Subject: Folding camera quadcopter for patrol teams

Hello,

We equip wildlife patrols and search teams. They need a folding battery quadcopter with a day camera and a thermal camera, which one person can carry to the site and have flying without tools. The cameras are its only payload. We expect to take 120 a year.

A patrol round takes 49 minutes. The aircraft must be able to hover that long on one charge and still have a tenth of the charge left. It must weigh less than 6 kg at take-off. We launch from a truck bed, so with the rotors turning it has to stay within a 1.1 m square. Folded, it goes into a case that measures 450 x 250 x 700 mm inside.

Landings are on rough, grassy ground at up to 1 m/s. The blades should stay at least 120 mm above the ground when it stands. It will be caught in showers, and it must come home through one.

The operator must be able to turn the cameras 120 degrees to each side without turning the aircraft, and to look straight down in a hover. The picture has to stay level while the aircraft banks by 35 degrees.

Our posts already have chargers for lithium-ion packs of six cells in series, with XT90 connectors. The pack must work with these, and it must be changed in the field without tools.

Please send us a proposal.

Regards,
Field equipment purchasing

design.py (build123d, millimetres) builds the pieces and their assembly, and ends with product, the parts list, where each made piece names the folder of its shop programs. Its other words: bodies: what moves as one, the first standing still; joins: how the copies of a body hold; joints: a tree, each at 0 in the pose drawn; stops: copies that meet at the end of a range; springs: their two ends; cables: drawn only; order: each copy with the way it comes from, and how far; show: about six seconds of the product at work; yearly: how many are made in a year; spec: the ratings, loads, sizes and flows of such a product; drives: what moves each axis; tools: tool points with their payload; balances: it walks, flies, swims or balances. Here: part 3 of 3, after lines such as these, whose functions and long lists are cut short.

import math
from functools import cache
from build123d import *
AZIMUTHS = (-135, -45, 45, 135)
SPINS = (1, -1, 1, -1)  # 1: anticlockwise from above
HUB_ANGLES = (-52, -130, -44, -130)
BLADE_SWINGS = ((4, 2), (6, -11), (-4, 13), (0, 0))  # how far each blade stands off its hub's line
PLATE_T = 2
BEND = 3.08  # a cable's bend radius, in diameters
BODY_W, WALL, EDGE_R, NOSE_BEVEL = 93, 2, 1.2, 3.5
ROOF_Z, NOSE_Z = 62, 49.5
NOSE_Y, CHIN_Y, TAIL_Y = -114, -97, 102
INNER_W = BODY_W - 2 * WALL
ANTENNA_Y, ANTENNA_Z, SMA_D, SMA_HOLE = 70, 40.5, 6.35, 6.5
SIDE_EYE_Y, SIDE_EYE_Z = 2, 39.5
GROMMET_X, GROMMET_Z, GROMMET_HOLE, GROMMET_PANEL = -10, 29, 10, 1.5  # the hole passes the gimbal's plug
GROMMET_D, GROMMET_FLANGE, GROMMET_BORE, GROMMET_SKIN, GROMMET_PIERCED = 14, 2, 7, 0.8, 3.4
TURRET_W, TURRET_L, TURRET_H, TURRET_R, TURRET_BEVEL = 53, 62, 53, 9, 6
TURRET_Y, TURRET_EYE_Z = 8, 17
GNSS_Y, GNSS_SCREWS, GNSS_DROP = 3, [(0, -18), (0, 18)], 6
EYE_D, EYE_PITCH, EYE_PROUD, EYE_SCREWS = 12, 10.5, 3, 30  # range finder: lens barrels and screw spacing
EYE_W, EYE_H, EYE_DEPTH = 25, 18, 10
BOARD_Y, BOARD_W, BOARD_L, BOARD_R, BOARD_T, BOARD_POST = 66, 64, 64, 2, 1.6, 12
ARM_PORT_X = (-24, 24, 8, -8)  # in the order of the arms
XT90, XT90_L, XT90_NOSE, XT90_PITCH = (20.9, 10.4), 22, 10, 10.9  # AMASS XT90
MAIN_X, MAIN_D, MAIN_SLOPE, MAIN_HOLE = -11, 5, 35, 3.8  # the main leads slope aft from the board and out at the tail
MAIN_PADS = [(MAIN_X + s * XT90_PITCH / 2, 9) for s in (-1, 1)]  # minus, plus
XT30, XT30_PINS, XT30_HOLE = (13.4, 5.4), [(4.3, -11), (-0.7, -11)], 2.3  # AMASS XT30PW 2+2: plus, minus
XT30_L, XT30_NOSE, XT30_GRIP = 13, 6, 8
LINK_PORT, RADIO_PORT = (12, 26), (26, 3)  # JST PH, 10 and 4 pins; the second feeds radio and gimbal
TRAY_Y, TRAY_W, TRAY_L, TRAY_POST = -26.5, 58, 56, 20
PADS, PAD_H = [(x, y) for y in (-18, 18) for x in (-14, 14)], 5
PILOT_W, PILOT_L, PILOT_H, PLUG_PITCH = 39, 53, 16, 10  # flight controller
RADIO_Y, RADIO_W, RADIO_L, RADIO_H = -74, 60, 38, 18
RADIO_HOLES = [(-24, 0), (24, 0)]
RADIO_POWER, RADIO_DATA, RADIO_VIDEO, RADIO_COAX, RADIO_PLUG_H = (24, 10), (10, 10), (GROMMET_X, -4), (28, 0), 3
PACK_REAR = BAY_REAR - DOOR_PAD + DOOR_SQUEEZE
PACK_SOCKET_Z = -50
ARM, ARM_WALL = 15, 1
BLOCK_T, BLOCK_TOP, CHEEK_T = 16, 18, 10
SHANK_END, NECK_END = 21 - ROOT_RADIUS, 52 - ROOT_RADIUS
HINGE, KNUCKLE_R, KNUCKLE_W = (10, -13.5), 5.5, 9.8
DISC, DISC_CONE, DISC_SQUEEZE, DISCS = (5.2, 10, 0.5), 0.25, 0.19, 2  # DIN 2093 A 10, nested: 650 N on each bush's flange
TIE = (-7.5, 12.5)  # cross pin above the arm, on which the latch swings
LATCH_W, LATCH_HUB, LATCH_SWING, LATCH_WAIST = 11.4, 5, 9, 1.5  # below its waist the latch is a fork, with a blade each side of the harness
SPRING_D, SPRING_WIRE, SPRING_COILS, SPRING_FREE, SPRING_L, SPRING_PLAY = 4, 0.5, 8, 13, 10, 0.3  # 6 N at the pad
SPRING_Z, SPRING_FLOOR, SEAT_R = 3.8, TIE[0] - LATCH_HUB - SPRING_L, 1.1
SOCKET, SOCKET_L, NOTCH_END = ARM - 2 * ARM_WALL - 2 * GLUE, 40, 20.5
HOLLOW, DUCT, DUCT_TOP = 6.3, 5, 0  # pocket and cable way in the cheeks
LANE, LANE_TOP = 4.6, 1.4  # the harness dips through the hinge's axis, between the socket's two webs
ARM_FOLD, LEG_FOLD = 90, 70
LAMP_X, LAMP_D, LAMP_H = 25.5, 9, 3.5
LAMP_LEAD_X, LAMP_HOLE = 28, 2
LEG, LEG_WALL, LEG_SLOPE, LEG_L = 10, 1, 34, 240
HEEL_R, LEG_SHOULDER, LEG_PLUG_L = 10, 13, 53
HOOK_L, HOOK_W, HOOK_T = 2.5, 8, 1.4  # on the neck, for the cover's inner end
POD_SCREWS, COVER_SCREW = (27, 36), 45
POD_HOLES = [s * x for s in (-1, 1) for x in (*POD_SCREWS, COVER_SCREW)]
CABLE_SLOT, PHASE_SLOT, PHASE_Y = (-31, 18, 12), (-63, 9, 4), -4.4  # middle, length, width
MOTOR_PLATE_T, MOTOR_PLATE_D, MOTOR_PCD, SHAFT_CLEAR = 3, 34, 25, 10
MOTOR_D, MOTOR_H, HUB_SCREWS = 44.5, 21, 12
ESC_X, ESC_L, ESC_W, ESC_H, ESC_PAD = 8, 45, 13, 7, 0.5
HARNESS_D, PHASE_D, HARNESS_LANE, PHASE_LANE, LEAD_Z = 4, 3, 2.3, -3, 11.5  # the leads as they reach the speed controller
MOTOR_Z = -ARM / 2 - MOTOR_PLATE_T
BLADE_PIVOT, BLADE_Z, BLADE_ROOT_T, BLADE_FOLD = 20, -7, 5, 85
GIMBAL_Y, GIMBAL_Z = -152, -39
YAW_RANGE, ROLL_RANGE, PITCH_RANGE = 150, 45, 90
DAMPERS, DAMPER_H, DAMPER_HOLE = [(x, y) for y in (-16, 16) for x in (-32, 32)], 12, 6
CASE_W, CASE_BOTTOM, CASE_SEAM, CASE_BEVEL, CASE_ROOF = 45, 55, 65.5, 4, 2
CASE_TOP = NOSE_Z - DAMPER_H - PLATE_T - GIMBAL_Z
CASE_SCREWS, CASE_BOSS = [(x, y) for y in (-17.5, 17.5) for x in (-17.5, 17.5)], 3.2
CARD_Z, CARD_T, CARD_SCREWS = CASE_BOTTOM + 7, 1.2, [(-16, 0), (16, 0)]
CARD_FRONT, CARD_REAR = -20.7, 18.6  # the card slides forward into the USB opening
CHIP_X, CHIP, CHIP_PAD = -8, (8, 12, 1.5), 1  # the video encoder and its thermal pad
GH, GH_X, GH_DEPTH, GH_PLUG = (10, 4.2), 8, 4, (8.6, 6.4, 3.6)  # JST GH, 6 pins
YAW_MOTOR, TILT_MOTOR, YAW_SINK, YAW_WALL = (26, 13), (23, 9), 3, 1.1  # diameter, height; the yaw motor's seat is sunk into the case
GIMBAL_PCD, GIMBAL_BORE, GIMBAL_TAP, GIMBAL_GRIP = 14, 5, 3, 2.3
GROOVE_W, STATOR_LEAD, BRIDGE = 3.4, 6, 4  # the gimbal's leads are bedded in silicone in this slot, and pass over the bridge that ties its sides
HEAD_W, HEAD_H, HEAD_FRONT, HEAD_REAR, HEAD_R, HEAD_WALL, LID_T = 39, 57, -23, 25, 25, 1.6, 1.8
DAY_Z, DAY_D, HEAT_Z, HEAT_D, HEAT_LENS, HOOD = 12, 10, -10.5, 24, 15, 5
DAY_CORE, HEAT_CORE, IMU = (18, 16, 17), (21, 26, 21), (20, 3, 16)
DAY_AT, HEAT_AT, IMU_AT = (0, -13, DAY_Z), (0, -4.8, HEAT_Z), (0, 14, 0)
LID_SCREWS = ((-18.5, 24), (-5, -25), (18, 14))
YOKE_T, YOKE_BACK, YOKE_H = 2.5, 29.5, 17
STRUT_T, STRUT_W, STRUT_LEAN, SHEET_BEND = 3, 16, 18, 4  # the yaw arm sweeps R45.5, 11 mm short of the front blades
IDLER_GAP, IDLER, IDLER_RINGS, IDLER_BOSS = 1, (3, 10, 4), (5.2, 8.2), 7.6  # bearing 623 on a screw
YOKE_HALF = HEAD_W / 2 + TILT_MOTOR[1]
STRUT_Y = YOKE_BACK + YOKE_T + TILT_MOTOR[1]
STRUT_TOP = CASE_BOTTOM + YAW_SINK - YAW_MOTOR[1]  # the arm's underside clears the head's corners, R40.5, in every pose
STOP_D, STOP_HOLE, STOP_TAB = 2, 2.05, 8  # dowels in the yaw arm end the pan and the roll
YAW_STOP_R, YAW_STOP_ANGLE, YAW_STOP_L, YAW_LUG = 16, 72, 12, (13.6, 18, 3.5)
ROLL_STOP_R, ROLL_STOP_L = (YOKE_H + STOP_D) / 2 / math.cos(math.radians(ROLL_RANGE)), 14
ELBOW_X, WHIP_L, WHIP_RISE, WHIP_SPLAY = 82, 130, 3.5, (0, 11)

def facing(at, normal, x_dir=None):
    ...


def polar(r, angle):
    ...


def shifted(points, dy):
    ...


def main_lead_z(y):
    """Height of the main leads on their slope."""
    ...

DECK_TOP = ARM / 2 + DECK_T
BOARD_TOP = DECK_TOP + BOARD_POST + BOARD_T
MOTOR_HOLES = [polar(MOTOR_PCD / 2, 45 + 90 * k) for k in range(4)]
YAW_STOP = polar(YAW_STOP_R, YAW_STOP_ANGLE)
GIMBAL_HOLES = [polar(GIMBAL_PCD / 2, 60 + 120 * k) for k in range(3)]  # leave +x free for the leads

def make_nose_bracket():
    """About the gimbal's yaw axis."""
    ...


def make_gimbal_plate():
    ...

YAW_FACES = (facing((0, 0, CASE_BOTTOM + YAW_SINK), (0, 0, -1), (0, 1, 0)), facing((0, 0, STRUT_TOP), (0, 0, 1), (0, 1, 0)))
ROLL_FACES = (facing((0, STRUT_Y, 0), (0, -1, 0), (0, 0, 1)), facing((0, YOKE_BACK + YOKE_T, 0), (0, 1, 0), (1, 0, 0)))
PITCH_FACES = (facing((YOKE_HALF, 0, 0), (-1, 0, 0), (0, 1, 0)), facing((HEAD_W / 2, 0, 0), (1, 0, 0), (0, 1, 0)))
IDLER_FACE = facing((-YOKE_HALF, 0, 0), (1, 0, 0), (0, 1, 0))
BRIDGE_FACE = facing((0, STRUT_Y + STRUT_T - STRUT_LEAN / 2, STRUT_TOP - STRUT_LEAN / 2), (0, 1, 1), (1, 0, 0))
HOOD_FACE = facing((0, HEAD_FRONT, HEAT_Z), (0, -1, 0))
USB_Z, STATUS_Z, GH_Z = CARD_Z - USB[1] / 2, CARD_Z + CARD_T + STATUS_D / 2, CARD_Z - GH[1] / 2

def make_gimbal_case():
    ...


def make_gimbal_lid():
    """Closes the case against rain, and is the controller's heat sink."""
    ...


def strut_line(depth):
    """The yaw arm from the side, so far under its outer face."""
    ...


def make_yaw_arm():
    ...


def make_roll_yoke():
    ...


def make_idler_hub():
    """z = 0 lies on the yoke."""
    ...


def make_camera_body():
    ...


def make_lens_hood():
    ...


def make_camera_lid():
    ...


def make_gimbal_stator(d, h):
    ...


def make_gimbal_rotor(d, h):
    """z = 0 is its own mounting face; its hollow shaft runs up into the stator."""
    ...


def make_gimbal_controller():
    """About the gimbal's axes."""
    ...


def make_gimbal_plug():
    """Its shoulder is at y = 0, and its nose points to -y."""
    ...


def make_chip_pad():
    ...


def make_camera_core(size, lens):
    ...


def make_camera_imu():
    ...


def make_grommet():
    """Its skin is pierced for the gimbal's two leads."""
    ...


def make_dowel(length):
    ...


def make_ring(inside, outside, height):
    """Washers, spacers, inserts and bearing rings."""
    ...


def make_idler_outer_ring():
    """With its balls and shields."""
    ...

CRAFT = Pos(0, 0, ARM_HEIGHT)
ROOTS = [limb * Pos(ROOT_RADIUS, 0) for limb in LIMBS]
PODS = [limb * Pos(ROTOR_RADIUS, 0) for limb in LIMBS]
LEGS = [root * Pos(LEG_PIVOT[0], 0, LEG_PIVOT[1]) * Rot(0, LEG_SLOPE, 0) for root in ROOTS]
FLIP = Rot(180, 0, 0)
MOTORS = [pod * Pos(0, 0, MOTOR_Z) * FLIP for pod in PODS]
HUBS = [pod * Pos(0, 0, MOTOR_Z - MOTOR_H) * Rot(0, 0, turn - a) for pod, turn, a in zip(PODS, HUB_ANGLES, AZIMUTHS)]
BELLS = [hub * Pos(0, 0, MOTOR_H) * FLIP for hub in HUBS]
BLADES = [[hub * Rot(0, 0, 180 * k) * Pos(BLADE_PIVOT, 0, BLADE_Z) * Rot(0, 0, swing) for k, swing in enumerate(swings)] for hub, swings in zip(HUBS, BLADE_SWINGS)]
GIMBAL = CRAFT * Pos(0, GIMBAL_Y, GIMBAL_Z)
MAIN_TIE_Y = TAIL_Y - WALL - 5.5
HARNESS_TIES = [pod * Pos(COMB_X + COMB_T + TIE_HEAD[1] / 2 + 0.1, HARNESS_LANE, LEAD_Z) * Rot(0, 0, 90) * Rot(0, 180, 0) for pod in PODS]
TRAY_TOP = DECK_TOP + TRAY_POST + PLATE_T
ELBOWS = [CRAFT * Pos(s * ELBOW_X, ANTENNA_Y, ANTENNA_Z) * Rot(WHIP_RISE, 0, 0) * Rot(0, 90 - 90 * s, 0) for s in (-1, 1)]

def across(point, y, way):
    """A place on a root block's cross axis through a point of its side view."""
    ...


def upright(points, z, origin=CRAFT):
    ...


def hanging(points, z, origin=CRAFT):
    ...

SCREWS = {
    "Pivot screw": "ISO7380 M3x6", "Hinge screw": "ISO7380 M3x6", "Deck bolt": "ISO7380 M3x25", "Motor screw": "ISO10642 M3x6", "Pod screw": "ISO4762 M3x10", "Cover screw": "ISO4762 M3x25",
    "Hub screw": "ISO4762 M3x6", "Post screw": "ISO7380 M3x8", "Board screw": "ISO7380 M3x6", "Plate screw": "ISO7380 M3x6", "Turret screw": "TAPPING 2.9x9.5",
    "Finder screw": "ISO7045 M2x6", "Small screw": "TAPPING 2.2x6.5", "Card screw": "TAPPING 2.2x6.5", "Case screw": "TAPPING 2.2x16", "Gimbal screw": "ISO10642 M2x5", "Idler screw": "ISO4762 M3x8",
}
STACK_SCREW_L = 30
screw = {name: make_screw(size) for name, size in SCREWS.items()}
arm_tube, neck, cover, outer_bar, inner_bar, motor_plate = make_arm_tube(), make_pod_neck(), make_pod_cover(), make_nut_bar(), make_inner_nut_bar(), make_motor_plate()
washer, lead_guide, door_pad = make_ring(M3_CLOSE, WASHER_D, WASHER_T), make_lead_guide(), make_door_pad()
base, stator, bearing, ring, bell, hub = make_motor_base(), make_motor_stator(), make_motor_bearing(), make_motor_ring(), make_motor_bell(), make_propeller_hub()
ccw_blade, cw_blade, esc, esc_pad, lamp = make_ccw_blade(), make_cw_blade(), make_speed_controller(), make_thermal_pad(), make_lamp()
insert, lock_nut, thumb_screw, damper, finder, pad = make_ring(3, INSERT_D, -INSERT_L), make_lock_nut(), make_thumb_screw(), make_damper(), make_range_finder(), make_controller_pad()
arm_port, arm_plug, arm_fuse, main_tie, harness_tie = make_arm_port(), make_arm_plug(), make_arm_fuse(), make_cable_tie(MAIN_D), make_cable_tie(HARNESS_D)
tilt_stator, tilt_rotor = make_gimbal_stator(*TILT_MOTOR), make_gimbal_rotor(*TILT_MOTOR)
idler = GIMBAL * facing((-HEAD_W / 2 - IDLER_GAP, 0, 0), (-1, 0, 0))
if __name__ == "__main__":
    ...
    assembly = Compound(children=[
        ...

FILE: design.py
        *[root * Pos(LAMP_X, 0, -ARM / 2) * FLIP * lamp for root in ROOTS[:2]],  # Front lamp
        *[root * Pos(LAMP_X, 0, -ARM / 2) * FLIP * lamp for root in ROOTS[2:]],  # Rear lamp
        *[pod * neck for pod in PODS],  # Pod neck
        *[pod * Rot(0, 0, 180) * Pos(0, 0, ARM_WALL - ARM / 2) * inner_bar for pod in PODS],  # Inner nut bar
        *[pod * Pos(0, 0, ARM_WALL - ARM / 2) * outer_bar for pod in PODS],  # Nut bar
        *[pod * Pos(0, 0, MOTOR_Z) * motor_plate for pod in PODS],  # Motor plate
        *[place * screw["Pod screw"] for pod in PODS for place in hanging([(x, 0) for x in POD_HOLES if x != COVER_SCREW], MOTOR_Z, pod)],  # Pod screw
        *[pod * Pos(ESC_X, 0, ARM / 2) * esc_pad for pod in PODS],  # Thermal pad
        *[pod * Pos(ESC_X, 0, ARM / 2 + ESC_PAD) * esc for pod in PODS],  # Speed controller
        *[pod * lead_guide for pod in PODS],  # Lead guide
        *[place * harness_tie for place in HARNESS_TIES],  # Harness tie
        *[pod * cover for pod in PODS],  # Pod cover
        *[pod * Pos(COVER_SCREW, 0, ARM / 2) * FLIP * insert for pod in PODS],  # Cover insert
        *[pod * Pos(COVER_SCREW, 0, MOTOR_Z) * FLIP * screw["Cover screw"] for pod in PODS],  # Cover screw
        # rotors
        *[motor * base for motor in MOTORS],  # Motor base
        *[motor * stator for motor in MOTORS],  # Motor stator
        *[motor * Pos(0, 0, z) * bearing for motor in MOTORS for z in (2, 12)],  # Motor bearing
        *[place * screw["Motor screw"] for pod in PODS for place in upright(MOTOR_HOLES, -ARM / 2 - 0.1, pod)],  # Motor screw
        *[place * ring for place in BELLS],  # Motor ring
        *[place * bell for place in BELLS],  # Motor bell
        *[place * hub for place in HUBS],  # Propeller hub
        *[place * Pos(0, s * HUB_SCREWS / 2, -3) * FLIP * screw["Hub screw"] for place in HUBS for s in (-1, 1)],  # Hub screw
        *[place * ccw_blade for pair, spin in zip(BLADES, SPINS) if spin > 0 for place in pair],  # CCW blade
        *[place * cw_blade for pair, spin in zip(BLADES, SPINS) if spin < 0 for place in pair],  # CW blade
        # gimbal
        CRAFT * Pos(0, GIMBAL_Y, NOSE_Z) * make_nose_bracket(),  # Nose bracket-1
        CRAFT * across((GROMMET_X, GROMMET_Z), NOSE_Y, -1) * make_grommet(),  # Grommet-1
        *[place * damper for place in upright(DAMPERS, CASE_TOP + PLATE_T, GIMBAL)],  # Damper
        GIMBAL * Pos(0, 0, CASE_TOP) * make_gimbal_plate(),  # Gimbal plate-1
        *[place * screw["Case screw"] for place in upright(CASE_SCREWS, CASE_TOP + PLATE_T, GIMBAL)],  # Case screw
        GIMBAL * make_gimbal_lid(),  # Gimbal lid-1
        GIMBAL * Pos(CHIP_X, 0, CASE_SEAM) * make_chip_pad(),  # Chip pad-1
        GIMBAL * make_gimbal_case(),  # Gimbal case-1
        GIMBAL * make_gimbal_controller(),  # Gimbal controller-1
        GIMBAL * Pos(GH_X, CARD_REAR, GH_Z) * make_gimbal_plug(),  # Gimbal plug-1
        *[place * screw["Card screw"] for place in upright(CARD_SCREWS, CARD_Z + CARD_T, GIMBAL)],  # Card screw
        GIMBAL * YAW_FACES[0] * make_gimbal_stator(*YAW_MOTOR),  # Yaw stator-1
        GIMBAL * YAW_FACES[1] * make_gimbal_rotor(*YAW_MOTOR),  # Yaw rotor-1
        GIMBAL * make_yaw_arm(),  # Yaw arm-1
        GIMBAL * Pos(*YAW_STOP, STRUT_TOP - STRUT_T) * make_dowel(YAW_STOP_L),  # Yaw stop-1
        GIMBAL * ROLL_FACES[0] * Pos(-ROLL_STOP_R, 0, -STRUT_T) * make_dowel(ROLL_STOP_L),  # Roll stop-1
        *[GIMBAL * faces[0] * tilt_stator for faces in (ROLL_FACES, PITCH_FACES)],  # Tilt stator
        *[GIMBAL * faces[1] * tilt_rotor for faces in (ROLL_FACES, PITCH_FACES)],  # Tilt rotor
        GIMBAL * make_roll_yoke(),  # Roll yoke-1
        *[place * screw["Gimbal screw"] for face in (*YAW_FACES, *ROLL_FACES, *PITCH_FACES) for place in hanging(GIMBAL_HOLES, -GIMBAL_GRIP, GIMBAL * face)],  # Gimbal screw
        GIMBAL * IDLER_FACE * make_idler_hub(),  # Idler hub-1
        *[place * screw["Small screw"] for place in hanging(GIMBAL_HOLES, -YOKE_T, GIMBAL * IDLER_FACE)],  # Small screw
        idler * make_idler_outer_ring(),  # Idler outer ring-1

        idler * make_ring(IDLER[0], IDLER_RINGS[0], IDLER[2]),  # Idler inner ring-1
        idler * insert,  # Idler insert-1
        idler * Pos(0, 0, IDLER[2]) * screw["Idler screw"],  # Idler screw-1
        GIMBAL * make_camera_body(),  # Camera body-1
        GIMBAL * make_camera_lid(),  # Camera lid-1
        GIMBAL * HOOD_FACE * make_lens_hood(),  # Lens hood-1
        *[GIMBAL * facing((-HEAD_W / 2, y, z), (-1, 0, 0)) * screw["Small screw"] for y, z in LID_SCREWS],  # Small screw
        GIMBAL * Pos(*DAY_AT) * make_camera_core(DAY_CORE, DAY_D - 2),  # Day camera-1
        GIMBAL * Pos(*HEAT_AT) * make_camera_core(HEAT_CORE, HEAT_LENS),  # Thermal camera-1
        GIMBAL * Pos(*IMU_AT) * make_camera_imu(),  # Camera IMU-1
    ])


# ======== Product
def point(place, *local):
    return [round(v, 3) for v in (place * Pos(*local)).position] if local else [round(v, 3) for v in place.position]


def way(place, *local):
    return [round(v, 5) for v in (place * Pos(*local)).position - place.position]


def copies(piece, count, group=0):
    """The names of the group-th run of so many copies."""
    return [f"{piece}-{group * count + k + 1}" for k in range(count)]


def made(name, material, finish, **more):
    return {name: {"folder": name.lower().replace(" ", "_"), "material": material, "finish": finish, **more}}


def bought(name, what, material, finish, grams, **more):
    return {name: {"bought": what, "material": material, "finish": finish, "grams": grams, **more}}


def tapped(points, d, pitch, start, end, male=False):
    return [{"male": male, "d": d, "pitch": pitch, "from": [x, y, start], "to": [x, y, end]} for x, y in points]


def unit(name, what, *parts):
    return {k: v for part, material, finish, grams, *threads in parts for k, v in bought(f"{name} {part}", what, material, finish, grams, **({"threads": threads[0]} if threads else {})).items()}


TAN, BLACK, CARBON, ANODISED, HEAD_GREY = "#cbbd9f paint", "#1c1d20 plastic", "#23272c plastic", "black anodised", "#8f8994 paint"
LAMINATE, ALUMINIUM = "phenolic laminate", "aluminium 6061-T6"
MOTOR = "brushless outrunner motor 4008, 250 KV, 0.2 ohm, 25.2 V, 19 A"
PROPELLERS = "folding carbon propeller 18.2 x 5.9 with hub and friction pivots, set of both hands"
ANTENNA = "hinged 5 GHz dipole antenna, SMA, with friction knuckle"
GIMBAL_THREADS = tapped(GIMBAL_HOLES, 2, 0.4, 0, GIMBAL_TAP)
SMA_PITCH = 0.706  # 1/4-36

pieces = {}
for entry in (
    *[made(name, "PA12", TAN) for name in ("Upper shell", "Lower shell", "Turret")],
    *[made(name, "PA12", BLACK) for name in ("Battery tray", "Battery door", "Pod cover", "Pod neck", "Lead guide", "Harness saddle", "Foot", "Gimbal case", "Idler hub", "Lens hood")],
    *[made(name, "PA12", HEAD_GREY) for name in ("Camera body", "Camera lid")],
    made("Electronics tray", LAMINATE, CARBON),
    *[made(name, ALUMINIUM, ANODISED) for name in ("Top plate", "Nose bracket", "Gimbal plate", "Lower deck", "Upper deck", "Spring cheek", "Button cheek", "Arm tube", "Motor plate", "Gimbal lid")],
    *[made(name, "aluminium 7075-T6", ANODISED) for name in ("Arm socket", "Latch lever", "Leg plug")],
    *[made(name, "aluminium 5052-H32", ANODISED) for name in ("Yaw arm", "Roll yoke")],
    *[made(name, ALUMINIUM, "plain aluminium") for name in ("Nut bar", "Inner nut bar", "Deck spacer")],
    made("Pivot pin", "stainless steel 303", "stainless steel"),
    made("Latch spring", "stainless steel 304", "stainless steel"),
    *[made(name, "foam", "black foam") for name in ("Roof gasket", "Turret gasket", "Door pad")],
    made("Power board", "FR4", "green plastic"),
    *[{name: {"bought": size, "material": "stainless steel 304", "finish": "stainless steel"}} for name, size in SCREWS.items()],
    *[{name: {"bought": "INSERT M3x5"}} for name in ("Shell insert", "Door insert", "Cover insert", "Idler insert")],
    *[{name: {"bought": "ISO7089 M3", "material": "stainless steel 304", "finish": "stainless steel"}} for name in ("Pivot washer", "Hinge washer")],
    {"Deck nut": {"bought": "ISO10511 M3"}, "Leg washer": {"bought": "NYLON M5"}, "Wave washer": {"bought": "DIN137 M5"}},
    {name: {"bought": "BEARING 623"} for name in ("Idler outer ring", "Idler inner ring")},
    bought("Thumb screw", "knurled thumb screw M3 x 8, with collar, head 12 x 7.5", "stainless steel 303", "stainless steel", 3.6, threads=tapped([(0, 0)], 3, 0.5, 0, -8, True)),
    bought("Stack screw", f"flanged button head screw ISO 7380-2 M3 x {STACK_SCREW_L}", "stainless steel 304", "stainless steel", 1.6, threads=tapped([(0, 0)], 3, 0.5, 0, -STACK_SCREW_L, True)),
    {name: {"bought": f"ISO2338 {STOP_D}x{length}"} for name, length in (("Yaw stop", YAW_STOP_L), ("Roll stop", ROLL_STOP_L))},
    bought("Disc spring", "disc spring DIN 2093 A, 10 x 5.2 x 0.5, 325 N", "stainless spring steel 301", "stainless steel", 0.22, flexible=True),
    bought("Leg tube", f"woven carbon-fibre square tube {LEG} x {LEG - 2 * LEG_WALL}, sold cut to {LEG_L - LEG_SHOULDER}", "carbon fibre", CARBON, 12.5),
    bought("Board post", "hexagon standoff M3 x 12, female-female, 5.5 across flats, brass", "brass", "brass", 2.11, threads=[t for end in (0, BOARD_POST) for t in tapped([(0, 0)], 3, 0.5, end, BOARD_POST / 2)]),
    bought("Tray post", "aluminium round spacer M3 x 20, threaded, outside 6", "aluminium", "plain aluminium", 1.2, threads=tapped([(0, 0)], 3, 0.5, 0, TRAY_POST)),
    bought("Hinge bush", "flanged plain bush 5 x 7 x 5, flange 11, plastic", "filled pa6 with solid lubricant", "dark grey plastic", 0.22),
    *[bought(name, "cable tie 2.5 x 100, nylon, 80 N", "pa66", "black plastic", 0.3, flexible=True) for name in ("Main tie", "Harness tie")],
    bought("Grommet", "rubber grommet, blind, for a 10 mm hole, 10 x 7, 1.5 mm panel", "rubber", "black rubber", 0.72, flexible=True),
    bought("Damper", "gimbal damper ball 12 mm with pull-through tail", "silicone", "black rubber", 1.4),
    bought("Controller pad", "self-adhesive gel damper 9 x 5", "silicone", "blue rubber", 0.4),
    bought("Thermal pad", "self-adhesive insulating thermal pad 45 x 13 x 0.5", "silicone", "grey rubber", 0.8),
    bought("Chip pad", "self-adhesive thermal gap pad 8 x 12 x 1", "silicone", "grey rubber", 0.3),
    unit("Motor", MOTOR, ("base", "aluminium 7075", "plain aluminium", 15, tapped(MOTOR_HOLES, 3, 0.5, 0, 3.5)), ("stator", "copper on silicon steel", "copper", 56), ("bearing", "steel", "steel", 1),
         ("ring", "steel with magnets", "black paint", 27), ("bell", "aluminium and steel", "plain aluminium", 14, tapped([(0, s * HUB_SCREWS / 2) for s in (-1, 1)], 3, 0.5, MOTOR_H, MOTOR_H - 4))),
    bought("Propeller hub", PROPELLERS, "aluminium 7075", ANODISED, 11),
    *[bought(name, PROPELLERS, "carbon fibre", "#2c333b plastic", 14) for name in ("CCW blade", "CW blade")],
    *[bought(name, f"{colour} LED navigation lamp 25.2 V 0.3 W, self-adhesive", "PC", f"{colour} plastic", 0.6) for name, colour in (("Front lamp", "green"), ("Rear lamp", "red"))],
    bought("Speed controller", "slim brushless speed controller 6S 25.2 V 40 A, with lamp output", "FR4", "black plastic", 14),
    *[unit(name, f"gimbal motor {d} x {h} with hollow shaft, two ball bearings and magnetic encoder, 12 V", ("stator", "aluminium and copper", ANODISED, grams, GIMBAL_THREADS), ("rotor", "aluminium and steel", ANODISED, 0.7 * grams, GIMBAL_THREADS))
      for name, (d, h), grams in (("Yaw", YAW_MOTOR, 14), ("Tilt", TILT_MOTOR, 8))],
    bought("Gimbal controller", "three-axis gimbal driver and video encoder board 12 V 5 W", "FR4", "green plastic", 12),
    bought("Day camera", "camera module 8 MP, f/2.2", "glass and FR4", "black plastic", 8),
    bought("Thermal camera", "thermal camera core 640 x 512, 13 mm lens", "aluminium and germanium", "black anodised", 24),
    bought("Camera IMU", "inertial sensor and camera interface board", "FR4", "green plastic", 2),
    bought("Range finder", "two-lens laser range finder 5 V, 8 m", "plastic", "black plastic", 5, threads=tapped([(s * EYE_SCREWS / 2, 0) for s in (-1, 1)], 2, 0.4, 0, -3)),
    bought("GNSS receiver", "GNSS receiver with patch antenna and compass 5 V", "FR4", "green plastic", 22),
    bought("Flight controller", "flight controller with inertial sensors and barometer 5 V", "plastic", "orange plastic", 42),
    bought("Radio", "control, telemetry and video radio 5 GHz 12 V 6 W", "aluminium", "black anodised", 74, threads=tapped(RADIO_HOLES, 3, 0.5, 0, 7)),
    bought("Battery", "lithium-ion pack 6S5P 21.6 V 25 Ah 8C in splash-proof case IPX4, with 100 A fuse, protection board, thermistor and sealed-in anti-spark XT90 socket", "lithium-ion cells", "black plastic", 2300),
    bought("Main plug", "XT90 plug 90 A", "PA6", "black plastic", 8),
    bought("Arm port", "XT30 2+2 board socket 30 A", "PA6", "black plastic", 1.6),
    bought("Arm plug", "XT30 2+2 plug 30 A", "PA6", "yellow plastic", 1.4),
    bought("Arm fuse", "mini blade fuse 25 A 32 V, with 30 A board holder", "PA6", "white plastic", 2.5),
    bought("Gimbal plug", "JST GH locking plug, 6 pins", "PA6", "white plastic", 0.3),
    bought("Link port", "JST PH header and plug, 10 pins", "PA6", "white plastic", 1),
    bought("Radio port", "JST PH header and plug, 4 pins", "PA6", "white plastic", 0.5),
    bought("SMA bulkhead", "SMA bulkhead jack", "brass", "gold", 3, threads=tapped([(0, 0)], SMA_D, SMA_PITCH, 0, 10, True)),
    bought("SMA nut", "SMA panel nut 1/4-36", "brass", "gold", 0.4, threads=tapped([(0, 0)], SMA_D, SMA_PITCH, 0, 1.8)),
    unit("Antenna", ANTENNA, ("base", "plastic and brass", "black plastic", 7, [{"male": False, "d": SMA_D, "pitch": SMA_PITCH, "from": [BODY_W / 2 + 4 - ELBOW_X, 0, 0], "to": [BODY_W / 2 + 8 - ELBOW_X, 0, 0]}]), ("whip", "plastic", "black plastic", 8)),
):
    pieces.update(entry)

bodies, joints, stops, springs, joins, drives, order = {"frame": []}, [], [], [], [], [], []


def put(names, direction=None, travel=30):
    names = [names] if isinstance(names, str) else names
    return {"put": names, **({"from": direction, "travel": travel} if direction else {})}


def tied(*names):
    return {"put": list(names), "in_place": "tied"}


X, Y, Z = [1, 0, 0], [0, 1, 0], [0, 0, 1]
_X, _Y, _Z = [-1, 0, 0], [0, -1, 0], [0, 0, -1]

for i, (root, pod, leg) in enumerate(zip(ROOTS, PODS, LEGS)):
    n = i + 1
    of = lambda piece: f"{piece}-{n}"
    out, inward, left, right, down_leg, up_leg = way(root, *X), way(root, *_X), way(root, *Y), way(root, *_Y), way(leg, *X), way(leg, *_X)
    bushes, washers, waves, hinge_washers, hinge_screws = [copies(piece, 2, i) for piece in ("Hinge bush", "Leg washer", "Wave washer", "Hinge washer", "Hinge screw")]
    discs, bars = copies("Disc spring", 2 * DISCS, i), [of("Inner nut bar"), of("Nut bar")]
    blades = copies("CCW blade" if SPINS[i] > 0 else "CW blade", 2, i // 2)
    lamp_copy = f"{'Front' if i < 2 else 'Rear'} lamp-{i % 2 + 1}"
    fixed_motor = [of("Motor base"), of("Motor stator"), *copies("Motor bearing", 2, i)]
    bodies[f"arm {n}"] = [*map(of, ("Arm tube", "Arm socket", "Harness saddle", "Pod neck", "Motor plate", "Thermal pad", "Speed controller", "Lead guide", "Harness tie", "Pod cover", "Cover insert", "Cover screw")),
                          *hinge_washers, *hinge_screws, *bars, *fixed_motor, lamp_copy, *copies("Pod screw", 5, i), *copies("Motor screw", 4, i)]
    bodies[f"latch {n}"] = [of("Latch lever")]
    bodies[f"leg {n}"] = [of("Leg tube"), of("Leg plug"), of("Foot")]
    bodies[f"rotor {n}"] = [of("Motor ring"), of("Motor bell"), of("Propeller hub"), *copies("Hub screw", 2, i)]
    # The latch locks arm and leg open, and clicks in by itself. In every other place friction holds them: the leg by its wave washers, the arm by the disc springs,
    # which the hinge screws are set to squeeze until it takes 1.3 N m to move. The arm's weight is 0.8 N m, so it neither drops nor hangs on the latch.
    joints += [
        {"name": f"latch {n}", "type": "hinge", "on": "frame", "moves": f"latch {n}", "at": point(root, TIE[0], 0, TIE[1]), "axis": left, "range": [0, LATCH_SWING]},
        {"name": f"leg {n}", "type": "hinge", "on": "frame", "moves": f"leg {n}", "at": point(leg), "axis": left, "range": [0, LEG_FOLD], "lifted": True,
         "after": {f"latch {n}": LATCH_SWING}, "holds_by": [of("Latch lever"), of("Leg plug")]},
        {"name": f"arm {n}", "type": "hinge", "on": "frame", "moves": f"arm {n}", "at": point(root, HINGE[0], 0, HINGE[1]), "axis": left, "range": [0, ARM_FOLD], "lifted": True,
         "after": {f"latch {n}": LATCH_SWING, f"leg {n}": LEG_FOLD}, "holds_by": [of("Latch lever"), of("Arm socket")]},
        {"name": f"rotor {n}", "type": "hinge", "on": f"arm {n}", "moves": f"rotor {n}", "at": point(MOTORS[i]), "axis": [0, 0, SPINS[i]]},
    ]
    for letter, blade, place, swing in zip("ab", blades, BLADES[i], BLADE_SWINGS[i]):
        bodies[f"blade {n}{letter}"] = [blade]
        joints.append({"name": f"blade {n}{letter}", "type": "hinge", "on": f"rotor {n}", "moves": f"blade {n}{letter}", "at": point(place), "axis": Z,
                       "range": [-BLADE_FOLD - swing, BLADE_FOLD - swing], "holds_by": [of("Propeller hub"), blade]})
    stops += [
        *[{"joint": f"latch {n}", "at": at, "between": [of("Latch lever"), of("Spring cheek")]} for at in (0, LATCH_SWING)],
        *[{"joint": f"leg {n}", "at": at, "between": [of("Leg plug"), of("Spring cheek")]} for at in (0, LEG_FOLD)],
        *[{"joint": f"arm {n}", "at": at, "between": [of("Arm tube"), of("Spring cheek")]} for at in (0, ARM_FOLD)],
    ]
    springs.append({"copy": of("Latch spring"), "from": ["frame", point(root, SPRING_FLOOR, 0, SPRING_Z)], "to": [f"latch {n}", point(root, SPRING_FLOOR + SPRING_L, 0, SPRING_Z)]})
    # 0.038 N m per ampere: 10 A for good, 19 A at the peak, where a full pack gives 5,150 rpm
    drives.append({"joint": f"rotor {n}", "by": [of("Motor stator"), of("Motor ring")], "rated": 0.38, "peak": 0.7, "speed": 30900, "brake": False})
    # The socket is bonded in a jig, latched and with the tube's end on the stop face: that sets the arm's play
    joins += [[copy, of("Arm tube"), "glue"] for copy in (*map(of, ("Arm socket", "Harness saddle", "Pod neck", "Lead guide")), *bars)] + [[of(piece), of("Leg tube"), "glue"] for piece in ("Leg plug", "Foot")]
    joins += [[lamp_copy, of("Arm tube"), "glue"], *[[of("Thermal pad"), of(piece), "glue"] for piece in ("Arm tube", "Speed controller")]]  # self-adhesive
    joins += [[bush, of(cheek), "press"] for bush, cheek in zip(bushes, ("Spring cheek", "Button cheek"))]
    joins.append([of("Cover insert"), of("Pod cover"), "press"])  # knurled and set hot
    joins += [[of(piece), "Power board-1", "solder"] for piece in ("Arm port", "Arm fuse")]
    joins.append([of("Arm plug"), of("Arm port"), "press"])  # plugged by hand and held by its contacts
    # The harness is led round a blade's tip into the latch's fork before the leg goes in
    order += [
        {"group": f"button cheek {n}", "steps": [put(of("Button cheek")), put(bushes[1], left, 12)]},
        {"group": f"motor {n}", "steps": [put(of("Motor plate")), put([*fixed_motor, of("Motor ring"), of("Motor bell")], _Z), put(copies("Motor screw", 4, i), Z)]},
        {"group": f"cover {n}", "steps": [put(of("Pod cover")), put(of("Cover insert"), _Z)]},
        {"group": f"arm {n}", "steps": [
            put(of("Arm tube")), put(of("Arm socket"), inward, 50), put(of("Harness saddle"), inward, 45), put(lamp_copy, _Z), put(of("Pod neck"), out, 160), put(bars[0], out, 110), put(bars[1], out, 35),
            put(f"@motor {n}", _Z), put(copies("Pod screw", 5, i), _Z, 40), put(of("Lead guide"), Z), put(of("Thermal pad"), Z), put(of("Speed controller"), Z), tied(of("Harness tie")),
            {"put": [f"@cover {n}"], "path": [way(root, HOOK_L + 1, 0, 0), [0, 0, 40]]}, put(of("Cover screw"), _Z, 40)]},
        {"group": f"leg {n}", "steps": [put(of("Leg tube")), put(of("Leg plug"), up_leg, 50), put(of("Foot"), down_leg, 35)]},
        {"group": f"limb {n}", "steps": [
            put(of("Spring cheek")), put(bushes[0], right, 12), put(copies("Pivot pin", 2, i), left), put([of("Latch lever"), waves[0]], right), put([of("Latch spring"), washers[0]], right),
            put(f"@arm {n}", right, 50), put(f"@leg {n}", right, 50), put(washers[1], right), put(waves[1], right), put(f"@button cheek {n}", right),
            put(copies("Pivot washer", 2, i), right), put(copies("Pivot screw", 2, i), right),
            *[put(copy, side, 12) for k, side in enumerate((left, right)) for copy in (*discs[DISCS * k:DISCS * (k + 1)], hinge_washers[k], hinge_screws[k])]]},
    ]

gimbal_screws = [copies("Gimbal screw", 3, k) for k in range(6)]
small_screws = copies("Small screw", 8)
bodies["yaw"] = ["Yaw rotor-1", "Yaw arm-1", "Yaw stop-1", "Roll stop-1", "Tilt stator-1", *gimbal_screws[1], *gimbal_screws[2]]
bodies["roll"] = ["Tilt rotor-1", "Roll yoke-1", "Tilt stator-2", "Idler hub-1", "Idler outer ring-1", *gimbal_screws[3], *gimbal_screws[4], *small_screws[2:5]]
bodies["pitch"] = ["Tilt rotor-2", "Camera body-1", "Camera lid-1", "Lens hood-1", "Day camera-1", "Thermal camera-1", "Camera IMU-1", "Idler inner ring-1", "Idler insert-1", "Idler screw-1", *gimbal_screws[5], *small_screws[5:]]
for name, on, axis, limit, by, rated, peak, stop in (("yaw", "frame", Z, YAW_RANGE, ["Yaw stator-1", "Yaw rotor-1"], 0.03, 0.06, ["Yaw stop-1", "Gimbal case-1"]),
                                                     ("roll", "yaw", Y, ROLL_RANGE, ["Tilt stator-1", "Tilt rotor-1"], 0.015, 0.03, ["Roll yoke-1", "Roll stop-1"]),
                                                     ("pitch", "roll", X, PITCH_RANGE, ["Tilt stator-2", "Tilt rotor-2"], 0.015, 0.03, None)):  # past its range the head meets the yoke
    joints.append({"name": f"gimbal {name}", "type": "hinge", "on": on, "moves": name, "at": point(GIMBAL), "axis": axis, "range": [-limit, limit]})
    drives.append({"joint": f"gimbal {name}", "by": by, "rated": rated, "peak": peak, "speed": 90, "brake": False})
    stops += [{"joint": f"gimbal {name}", "at": at, "between": stop} for at in (-limit, limit) if stop]
for n, (elbow, splay) in enumerate(zip(ELBOWS, WHIP_SPLAY), 1):  # each antenna also swivels on its SMA plug
    bodies[f"whip {n}"] = [f"Antenna whip-{n}"]
    joints.append({"name": f"antenna {n}", "type": "hinge", "on": "frame", "moves": f"whip {n}", "at": point(elbow), "axis": way(elbow, *_Z), "range": [-splay, 90 - splay],
                   "holds_by": [f"Antenna base-{n}", f"Antenna whip-{n}"]})

shell_inserts = copies("Shell insert", 10)
# Knurled inserts, set hot
joins += [[insert, "Upper shell-1", "press"] for insert in shell_inserts] + [[insert, "Battery tray-1", "press"] for insert in copies("Door insert", 2)] + [["Idler insert-1", "Camera lid-1", "press"]]
# Rubber, buttoned through its holes
joins += [[damper, plate, "snap"] for damper in copies("Damper", 4) for plate in ("Nose bracket-1", "Gimbal plate-1")] + [["Grommet-1", "Upper shell-1", "snap"]]
# Self-adhesive
joins += [[pad, piece, "glue"] for pad in copies("Controller pad", 4) for piece in ("Electronics tray-1", "Flight controller-1")]
joins += [["Roof gasket-1", "Upper shell-1", "glue"], ["Turret gasket-1", "Turret-1", "glue"], ["Chip pad-1", "Gimbal lid-1", "glue"], *[[pad, "Battery door-1", "glue"] for pad in copies("Door pad", 2)]]
joins += [[port, "Power board-1", "solder"] for port in ("Link port-1", "Radio port-1")]
joins += [[piece, "Camera lid-1", "glue"] for piece in ("Day camera-1", "Thermal camera-1", "Camera IMU-1")] + [["Lens hood-1", "Camera body-1", "glue"]]
joins += [[piece, "Upper shell-1", "glue"] for piece in ("Range finder-2", "Range finder-3")]  # bedded in sealant: the body sheds rain from above and is open below
joins += [[dowel, "Yaw arm-1", "glue"] for dowel in ("Yaw stop-1", "Roll stop-1")]  # retaining compound
joins.append(["Idler outer ring-1", "Idler hub-1", "glue"])  # cures once the idler screw is tight, so the printed seat needs no fit
joins += [["Main plug-1", "Battery-1", "press"], ["Gimbal plug-1", "Gimbal controller-1", "press"]]  # plugged by hand and held by their contacts

order += [
    {"group": "upper deck", "steps": [put("Upper deck-1"), put([*copies("Board post", 4), *copies("Tray post", 4), "Radio-1"], Z), put(copies("Post screw", 10), _Z)]},
    {"group": "board", "steps": [put("Power board-1"), put([*copies("Arm port", 4), *copies("Arm fuse", 4), "Link port-1", "Radio port-1"], Z)]},
    {"group": "shell", "steps": [
        put("Upper shell-1"), put(shell_inserts[:4], _Z), put(shell_inserts[4:], Z), put("Grommet-1", _Y, 10), put("Roof gasket-1", Z),
        {"put": ["Range finder-2", "SMA bulkhead-1"], "path": [[25, 0, 0], [0, 0, -60]]}, {"put": ["Range finder-3", "SMA bulkhead-2"], "path": [[-25, 0, 0], [0, 0, -60]]},
        put("SMA nut-1", _X), put("SMA nut-2", X)]},
    {"group": "tray", "steps": [put("Battery tray-1"), put(copies("Door insert", 2), Y)]},
    {"group": "door", "steps": [put("Battery door-1"), put(copies("Door pad", 2), _Y)]},
    {"group": "roof", "steps": [
        put("Turret-1"), put("GNSS receiver-1", _Z, 60), put(small_screws[:2], _Z, 60), {"put": ["Range finder-1"], "path": [[0, 16, 0], [0, 0, -40]]}, put(copies("Finder screw", 2), _Y),
        put("Turret gasket-1", _Z), put("Top plate-1", _Z), put(copies("Turret screw", 4), _Z)]},
    {"group": "cameras", "steps": [put("Camera lid-1"), put("Idler insert-1", _X), put(["Day camera-1", "Thermal camera-1", "Camera IMU-1"], X)]},
    {"group": "head", "steps": [put("Camera body-1"), put("Lens hood-1", _Y), put(["Tilt stator-2", "Tilt rotor-2"], X), put(gimbal_screws[5], _X, 50), put("@cameras", _X, 45), put(small_screws[5:], _X)]},
    {"group": "yoke", "steps": [
        put("Roll yoke-1"), put("Idler hub-1", X, 15), put(small_screws[2:5], _X), put(["Idler outer ring-1", "Idler inner ring-1"], X, 10), put(["Tilt stator-1", "Tilt rotor-1"], Y), put(gimbal_screws[3], _Y, 60)]},
    {"group": "strut", "steps": [put("Yaw arm-1"), put("Yaw stop-1", Z), put("Roll stop-1", _Y)]},
    {"group": "lid", "steps": [put("Gimbal lid-1"), put("Chip pad-1", _Z)]},
    {"group": "gimbal", "steps": [
        put("Gimbal case-1"), put(["Yaw stator-1", "Yaw rotor-1"], _Z), put(gimbal_screws[0], Z), {"put": ["Gimbal controller-1"], "path": [[0, 1.7, 0], [0, 0, 30]]}, put(copies("Card screw", 2), Z),
        put("@lid", Z), put("Gimbal plate-1", Z), put(copies("Case screw", 4), Z), put("@strut", _Z), put(gimbal_screws[1], _Z, 60), put("@yoke", _Y, 90), put(gimbal_screws[2], Y),
        put("@head", _Y, 70), put(gimbal_screws[4], X), put("Idler screw-1", _X), put(copies("Damper", 4), Z), put("Nose bracket-1", Z)]},
    put("Lower deck-1"), put([f"@limb {n}" for n in (1, 2, 3, 4)], Z, 120), put(copies("Deck spacer", 4), Z), put("@upper deck", Z, 60),
    put(copies("Deck bolt", 16), _Z, 40), put(copies("Deck nut", 16), Z),
    put("@board", Z), put(copies("Board screw", 4), Z), tied(*copies("Main tie", 2)), {"put": copies("Arm plug", 4), "path": [[0, -10, 0], [0, 0, 30]]},
    put("Electronics tray-1", Z), put(copies("Board screw", 4, 1), Z), put(copies("Controller pad", 4), Z), put("Flight controller-1", Z),
    put("@shell", Z, 80), put("Lower shell-1", _Z, 200), put("@tray", _Z, 200), put(copies("Stack screw", 4), _Z, 120),
    put("@roof", Z), put(copies("Plate screw", 6)[:4], Z), {"put": ["@gimbal"], "path": [[0, 0, 1], [0, -80, 0]]}, put(copies("Plate screw", 6)[4:], Z), {"put": ["Gimbal plug-1"], "path": [[0, 7.5, 0], [60, 0, 0]]},
    put(["Antenna base-1", "Antenna whip-1"], _X), put(["Antenna base-2", "Antenna whip-2"], X),
    *[put([f"Propeller hub-{n}", *bodies[f"blade {n}a"], *bodies[f"blade {n}b"]], _Z) for n in (1, 2, 3, 4)], put(copies("Hub screw", 8), _Z),
    put("Battery-1", Y, 200), put("@door", Y), put(copies("Thumb screw", 2), Y), put("Main plug-1", Y),
]

# Supply and signals
# - Pack rail, 21.6 V (25.2 V full), 25 A in hover, 78 A at the peak: the battery with its 100 A fuse and anti-spark socket, the XT90 plug on the power board's two 10 AWG leads, the board's shunt.
#   The plug is the isolator.
# - Hover: 13 N a rotor at 3,370 rpm and 0.30 N m (thrust coefficient 0.075, figure of merit 0.72) takes 8 A at 15 V; with the speed controllers' loss and 18 W of electronics, 535 W.
#   Nine tenths of the pack last 0.91 h. A rotor gives at most 31 N on a full pack and 23 N at 21.6 V.
# - Four speed controllers, 40 A each, on the pack rail, each behind a 25 A fuse on the power board: from an XT30 2+2 port a harness runs down each arm,
#   two thin-wall 16 AWG cores, insulated for 200 degrees, and a signal pair in a sleeve against chafing.
#   It is drawn through from the root and soldered to the controller's pads, as are the motor's three leads, 19 A at the peak, and a thin pair back to the navigation lamp, 12 mA.
# - 5 V rail, 2 A, behind a 1.5 A fuse on the pack's side, by the link cable, which also carries the four motor signals and the current and voltage readings: flight controller,
#   and from it the GNSS receiver and three range finders.
# - 12 V rail, 2 A, behind a 3 A fuse on the pack's side, a lead to each: radio (0.5 A) and gimbal controller (0.5 A), which drives the three gimbal motors, reads their encoders,
#   feeds the cameras and their inertial sensor, and sends the video to the radio. Power and video share one plug on the back of the gimbal's case.
# - Stop: the handset's motor-stop reaches the flight controller by the radio and ends the motor signals. No axis has a brake.
def cable(d, finish, *corners):
    """A cable from corner to corner, each (body, place, x, y, z), with bends of a little over three diameters; a bend that flexes names two bodies."""
    spots = [(place * Pos(*local)).position for _, place, *local in corners]
    runs = [(b - a).normalized() for a, b in zip(spots, spots[1:])]
    through = []
    for (body, *_), spot, before, after in zip(corners, spots, runs[:1] + runs, runs + runs[-1:]):
        reach = BEND * d * math.tan(math.radians(before.get_angle(after)) / 2)
        for holder, at, heading in zip(body if isinstance(body, tuple) else (body, body), (spot - before * reach, spot + after * reach), (before, after)):
            if not through or math.dist(through[-1][1], at) > 0.2:
                through.append([holder, [round(v, 3) for v in at], [round(v, 5) for v in heading]])
    return {"d": d, "finish": finish, "through": through}


def on(body, place, *corners):
    return [(body, place, *corner) for corner in corners]


def inside(d, finish, *corners):
    return cable(d, finish, *on("frame", CRAFT, *corners))


def to_the_gimbal(above):
    """Out through the nose's grommet and across to the gimbal's plug, slack enough for the dampers."""
    plug_y, plug_z = GIMBAL_Y + CARD_REAR + GH_PLUG[1], GIMBAL_Z + GH_Z + above
    between = (plug_y + NOSE_Y - GROMMET_FLANGE) / 2
    return (GROMMET_X, NOSE_Y + 9, GROMMET_Z + above), (GROMMET_X, between, GROMMET_Z + above), (GH_X, between, plug_z), (GH_X, plug_y, plug_z)


WIRE = "black rubber"
arm_z, port_z, radio_z, pilot_z = BOARD_TOP + XT30[1] / 2, BOARD_TOP + 8, DECK_TOP + RADIO_H + RADIO_PLUG_H, TRAY_TOP + PAD_H + PILOT_H / 2
pilot_front, pilot_rear, plug_rear = TRAY_Y - PILOT_L / 2 - 1, TRAY_Y + PILOT_L / 2 + 1, PACK_REAR + XT90_L
cables = [inside(MAIN_D, finish, (x, y, BOARD_TOP - BOARD_T), (x, y, main_lead_z(y)), (x, MAIN_TIE_Y, main_lead_z(MAIN_TIE_Y)), (x, plug_rear + 16, main_lead_z(plug_rear + 16)), (x, plug_rear + 16, PACK_SOCKET_Z), (x, plug_rear, PACK_SOCKET_Z))
          for (x, y), finish in zip(shifted(MAIN_PADS, BOARD_Y), (WIRE, "red rubber"))]
for n, (azimuth, x, root, pod) in enumerate(zip(AZIMUTHS, ARM_PORT_X, ROOTS, PODS), 1):
    drop, plug, lane, esc_end = polar(10, azimuth), BOARD_Y - BOARD_L / 2 - XT30_GRIP, LANE_TOP - HARNESS_D / 2 - 0.3, ESC_X - ESC_L / 2
    # The dip through the hinge's axis is as long open as folded, so the fold neither draws the harness out nor pushes it back
    cables.append(cable(HARNESS_D, WIRE, *on("frame", CRAFT, (x, plug, arm_z), (x, plug - 5, arm_z), (*drop, arm_z), (*drop, 0)),
                        *on("frame", root, (NECK_END + 4, 0, 0), (SPRING_FLOOR - 5, 0, DUCT_TOP - 2.2), (-BLOCK_T, 0, DUCT_TOP - 2.2)), *on(("frame", f"arm {n}"), root, (HINGE[0] - 4, 0, HINGE[1] - 4)),
                        *on(f"arm {n}", root, (NOTCH_END + 0.5, 0, lane), (SOCKET_L + 4, 0, lane), (SOCKET_L + 40, HARNESS_LANE, 3)),
                        *on(f"arm {n}", pod, (-36, HARNESS_LANE, 3), (-26, HARNESS_LANE, LEAD_Z), (esc_end, HARNESS_LANE, LEAD_Z))))
    cables.append(cable(PHASE_D, WIRE, *on(f"arm {n}", pod, (esc_end, PHASE_LANE, LEAD_Z), (-26, PHASE_LANE, LEAD_Z), (-36, -3.8, 4.6), (PHASE_SLOT[0] - 1, PHASE_Y, 4.9),
                                     (PHASE_SLOT[0] - 1, PHASE_Y, MOTOR_Z - 3.1), (-20.5, PHASE_Y, MOTOR_Z - 3.1))))
    cables.append(cable(1, "red rubber", *on(f"arm {n}", root, (LAMP_LEAD_X, 0, -ARM / 2), (LAMP_LEAD_X, 0, -4), (SOCKET_L + 40, 0, -4)),
                        *on(f"arm {n}", pod, (-80, 0, -4), (-60, -0.8, 1.5), (-31, -0.8, 1.5), (-31, -0.8, LEAD_Z + 2.4), (-26, PHASE_LANE, LEAD_Z + 2.4), (esc_end, PHASE_LANE, LEAD_Z + 2.4))))
link_y, power_y, feed_z, eye_y = BOARD_Y + LINK_PORT[1], BOARD_Y + RADIO_PORT[1], port_z + 6.5, TURRET_Y - TURRET_L / 2 + EYE_PROUD + EYE_DEPTH
turret_z, gnss_z, video_y = ROOF_Z + TURRET_EYE_Z, ROOF_Z + TURRET_H - WALL - GNSS_DROP - 6, RADIO_Y + RADIO_VIDEO[1]
cables += [
    inside(3, "white rubber", (LINK_PORT[0], link_y, port_z), (LINK_PORT[0], link_y, pilot_z), (PLUG_PITCH, pilot_rear, pilot_z)),
    inside(2, "red rubber", (RADIO_PORT[0] + 1, power_y, port_z), (RADIO_PORT[0] + 1, power_y, feed_z), (RADIO_POWER[0], RADIO_Y + RADIO_POWER[1], feed_z), (RADIO_POWER[0], RADIO_Y + RADIO_POWER[1], radio_z)),
    inside(1.4, "red rubber", (RADIO_PORT[0] - 2, power_y, port_z), (RADIO_PORT[0] - 2, power_y, feed_z), (PILOT_W / 2 + 1.5, RADIO_Y, feed_z), (GROMMET_X + 4, CHIN_Y + 3, feed_z), *to_the_gimbal(0.9)),
    inside(2, "white rubber", (PLUG_PITCH, pilot_front, pilot_z), (RADIO_DATA[0], RADIO_Y + RADIO_DATA[1], pilot_z), (RADIO_DATA[0], RADIO_Y + RADIO_DATA[1], radio_z)),
    inside(1.6, WIRE, (0, eye_y, turret_z), (0, pilot_rear + 8, turret_z), (0, pilot_rear + 8, pilot_z), (0, pilot_rear, pilot_z)),
    inside(2, WIRE, (-PLUG_PITCH, TURRET_Y + GNSS_Y, gnss_z), (-PLUG_PITCH, TURRET_Y + GNSS_Y, pilot_z), (-PLUG_PITCH, pilot_rear, pilot_z)),
    inside(1.7, WIRE, (GROMMET_X, video_y, radio_z), (GROMMET_X, video_y, radio_z + 5.5), (GROMMET_X, video_y - 10, radio_z + 5.5), *to_the_gimbal(-0.75)),
]
for s in (-1, 1):
    finder_x, coax_x = s * (BODY_W / 2 - EYE_PROUD - EYE_DEPTH + 3), s * RADIO_COAX[0]
    cables += [
        inside(1.6, WIRE, (finder_x, SIDE_EYE_Y - EYE_W / 2, pilot_z), (finder_x, TRAY_Y + PLUG_PITCH, pilot_z), (s * (PILOT_W / 2 + 1), TRAY_Y + PLUG_PITCH, pilot_z)),
        inside(1.8, "brown rubber", (s * (INNER_W / 2 - 7), ANTENNA_Y, ANTENNA_Z), (coax_x, ANTENNA_Y, ANTENNA_Z), (coax_x, RADIO_Y, ANTENNA_Z), (coax_x, RADIO_Y, radio_z)),
    ]


strut_back, yoke_side, yoke_back = STRUT_Y + STRUT_T / 2, YOKE_HALF + YOKE_T / 2, YOKE_BACK + YOKE_T / 2
imu_face = IMU_AT[1] - IMU[1] / 2


def down_the_strut(side):
    """From the gimbal's controller through the yaw shaft and along the yaw arm's slot."""
    card, (_, top), knee, hip = CARD_Z + CARD_T, *strut_line(STRUT_T / 2)[:3]
    return [*on("frame", GIMBAL, (side, 9, card + 4.5), (side, 0, card + 4.5), (side, 0, CASE_BOTTOM + YAW_SINK)), *on("yaw", GIMBAL, (side, 0, top), (side, *knee), point(BRIDGE_FACE, side, 0, 1.2), (side, *hip))]


def round_the_yoke(side):
    """On through the roll shaft and along the yoke's slot."""
    return [*on("yaw", GIMBAL, (side, strut_back, 0), (side, STRUT_Y - 1.5, 0)), *on("roll", GIMBAL, (side / 2, yoke_back, side), (yoke_side - 3, yoke_back, side), (yoke_side, yoke_back - 3, side))]

cables += [
    cable(0.8, WIRE, *on("frame", GIMBAL, (0, STATOR_LEAD, CARD_Z), (0, STATOR_LEAD, CASE_BOTTOM + YAW_SINK))),
    cable(0.8, WIRE, *down_the_strut(-1), *on("yaw", GIMBAL, (-0.8, strut_back, STATOR_LEAD), (-0.8, STRUT_Y, STATOR_LEAD))),
    cable(0.8, WIRE, *down_the_strut(1), *round_the_yoke(1), *on("roll", GIMBAL, (yoke_side, STATOR_LEAD + 3, 1), (YOKE_HALF, STATOR_LEAD, 1))),
    cable(1, WIRE, *down_the_strut(0), *round_the_yoke(0), *on("roll", GIMBAL, (yoke_side, 0, 0), (YOKE_HALF - 2, 0, 0)),
          *on("pitch", GIMBAL, (13.5, 0, 0), (13.5, IMU_AT[1], 0), (IMU[0] / 2, IMU_AT[1], 0))),
    *[cable(0.5, "orange plastic", *on("pitch", GIMBAL, (0, at[1] + size[1] / 2, z), (0, imu_face, z))) for at, size, z in ((DAY_AT, DAY_CORE, 6), (HEAT_AT, HEAT_CORE, -5))],
]

FOUR = (1, 2, 3, 4)
square = [(azimuth + 90 - turn + 90) % 180 - 90 for azimuth, turn in zip(AZIMUTHS, HUB_ANGLES)]  # turns that set each hub across its arm
spin = lambda turns, more=(0, 0, 0, 0): {f"rotor {n}": 360 * turns + hand * extra for n, hand, extra in zip(FOUR, SPINS, more)}
each = lambda joint, value: {f"{joint} {n}": value for n in FOUR}
stowed = {f"blade {n}{letter}": math.copysign(BLADE_FOLD, math.sin(math.radians(azimuth - turn - extra - 180 * k))) - swings[k]
          for n, azimuth, turn, extra, swings in zip(FOUR, AZIMUTHS, HUB_ANGLES, square, BLADE_SWINGS) for k, letter in enumerate("ab")}
show = [
    {"light": True, "seconds": 0.3},
    {"move": {**spin(3), "gimbal yaw": 120, "gimbal pitch": -30}, "seconds": 1.2, "steady": True},
    {"move": {**spin(7), "gimbal yaw": -120, "gimbal roll": 30}, "seconds": 1.4, "steady": True},
    {"move": {**spin(10), "gimbal yaw": 0, "gimbal roll": -30, "gimbal pitch": 90}, "seconds": 1.1, "steady": True},
    {"move": {**spin(11, square), "gimbal roll": 0, "gimbal pitch": 0, **each("latch", LATCH_SWING)}, "seconds": 0.7},
    {"move": {**stowed, **each("leg", LEG_FOLD)}, "seconds": 0.9},
    {"move": each("arm", ARM_FOLD), "seconds": 1.1},
    {"move": each("latch", 0), "seconds": 0.2},
]

product = {
    "name": "Raptor 10 T folding surveillance quadcopter", "yearly": 120, "balances": True,
    "pieces": pieces, "bodies": bodies, "joins": joins, "joints": joints, "stops": stops, "springs": springs, "drives": drives, "cables": cables, "order": order, "show": show,
    "tools": [{"on": "Camera body-1", "at": point(GIMBAL, 0, HEAD_FRONT, HEAT_Z), "payload_kg": 0}],  # the cameras are the payload, and it lifts nothing else
    "spec": {
        "grams": 5400,
        "volts": 21.6, "watts": 535, "run_hours": 0.91,
        "loads": [{"on": "Motor plate-1", "newtons": 31, "way": Z, "at": point(MOTORS[0])}, {"joint": "arm 1", "newton_metres": 20},
                  {"on": "Foot-1", "newtons": 130, "way": Z}],  # a touchdown at 1 m/s
        "mates": [["Motor plate-1", f"PCD {MOTOR_PCD}"]],
    },
}
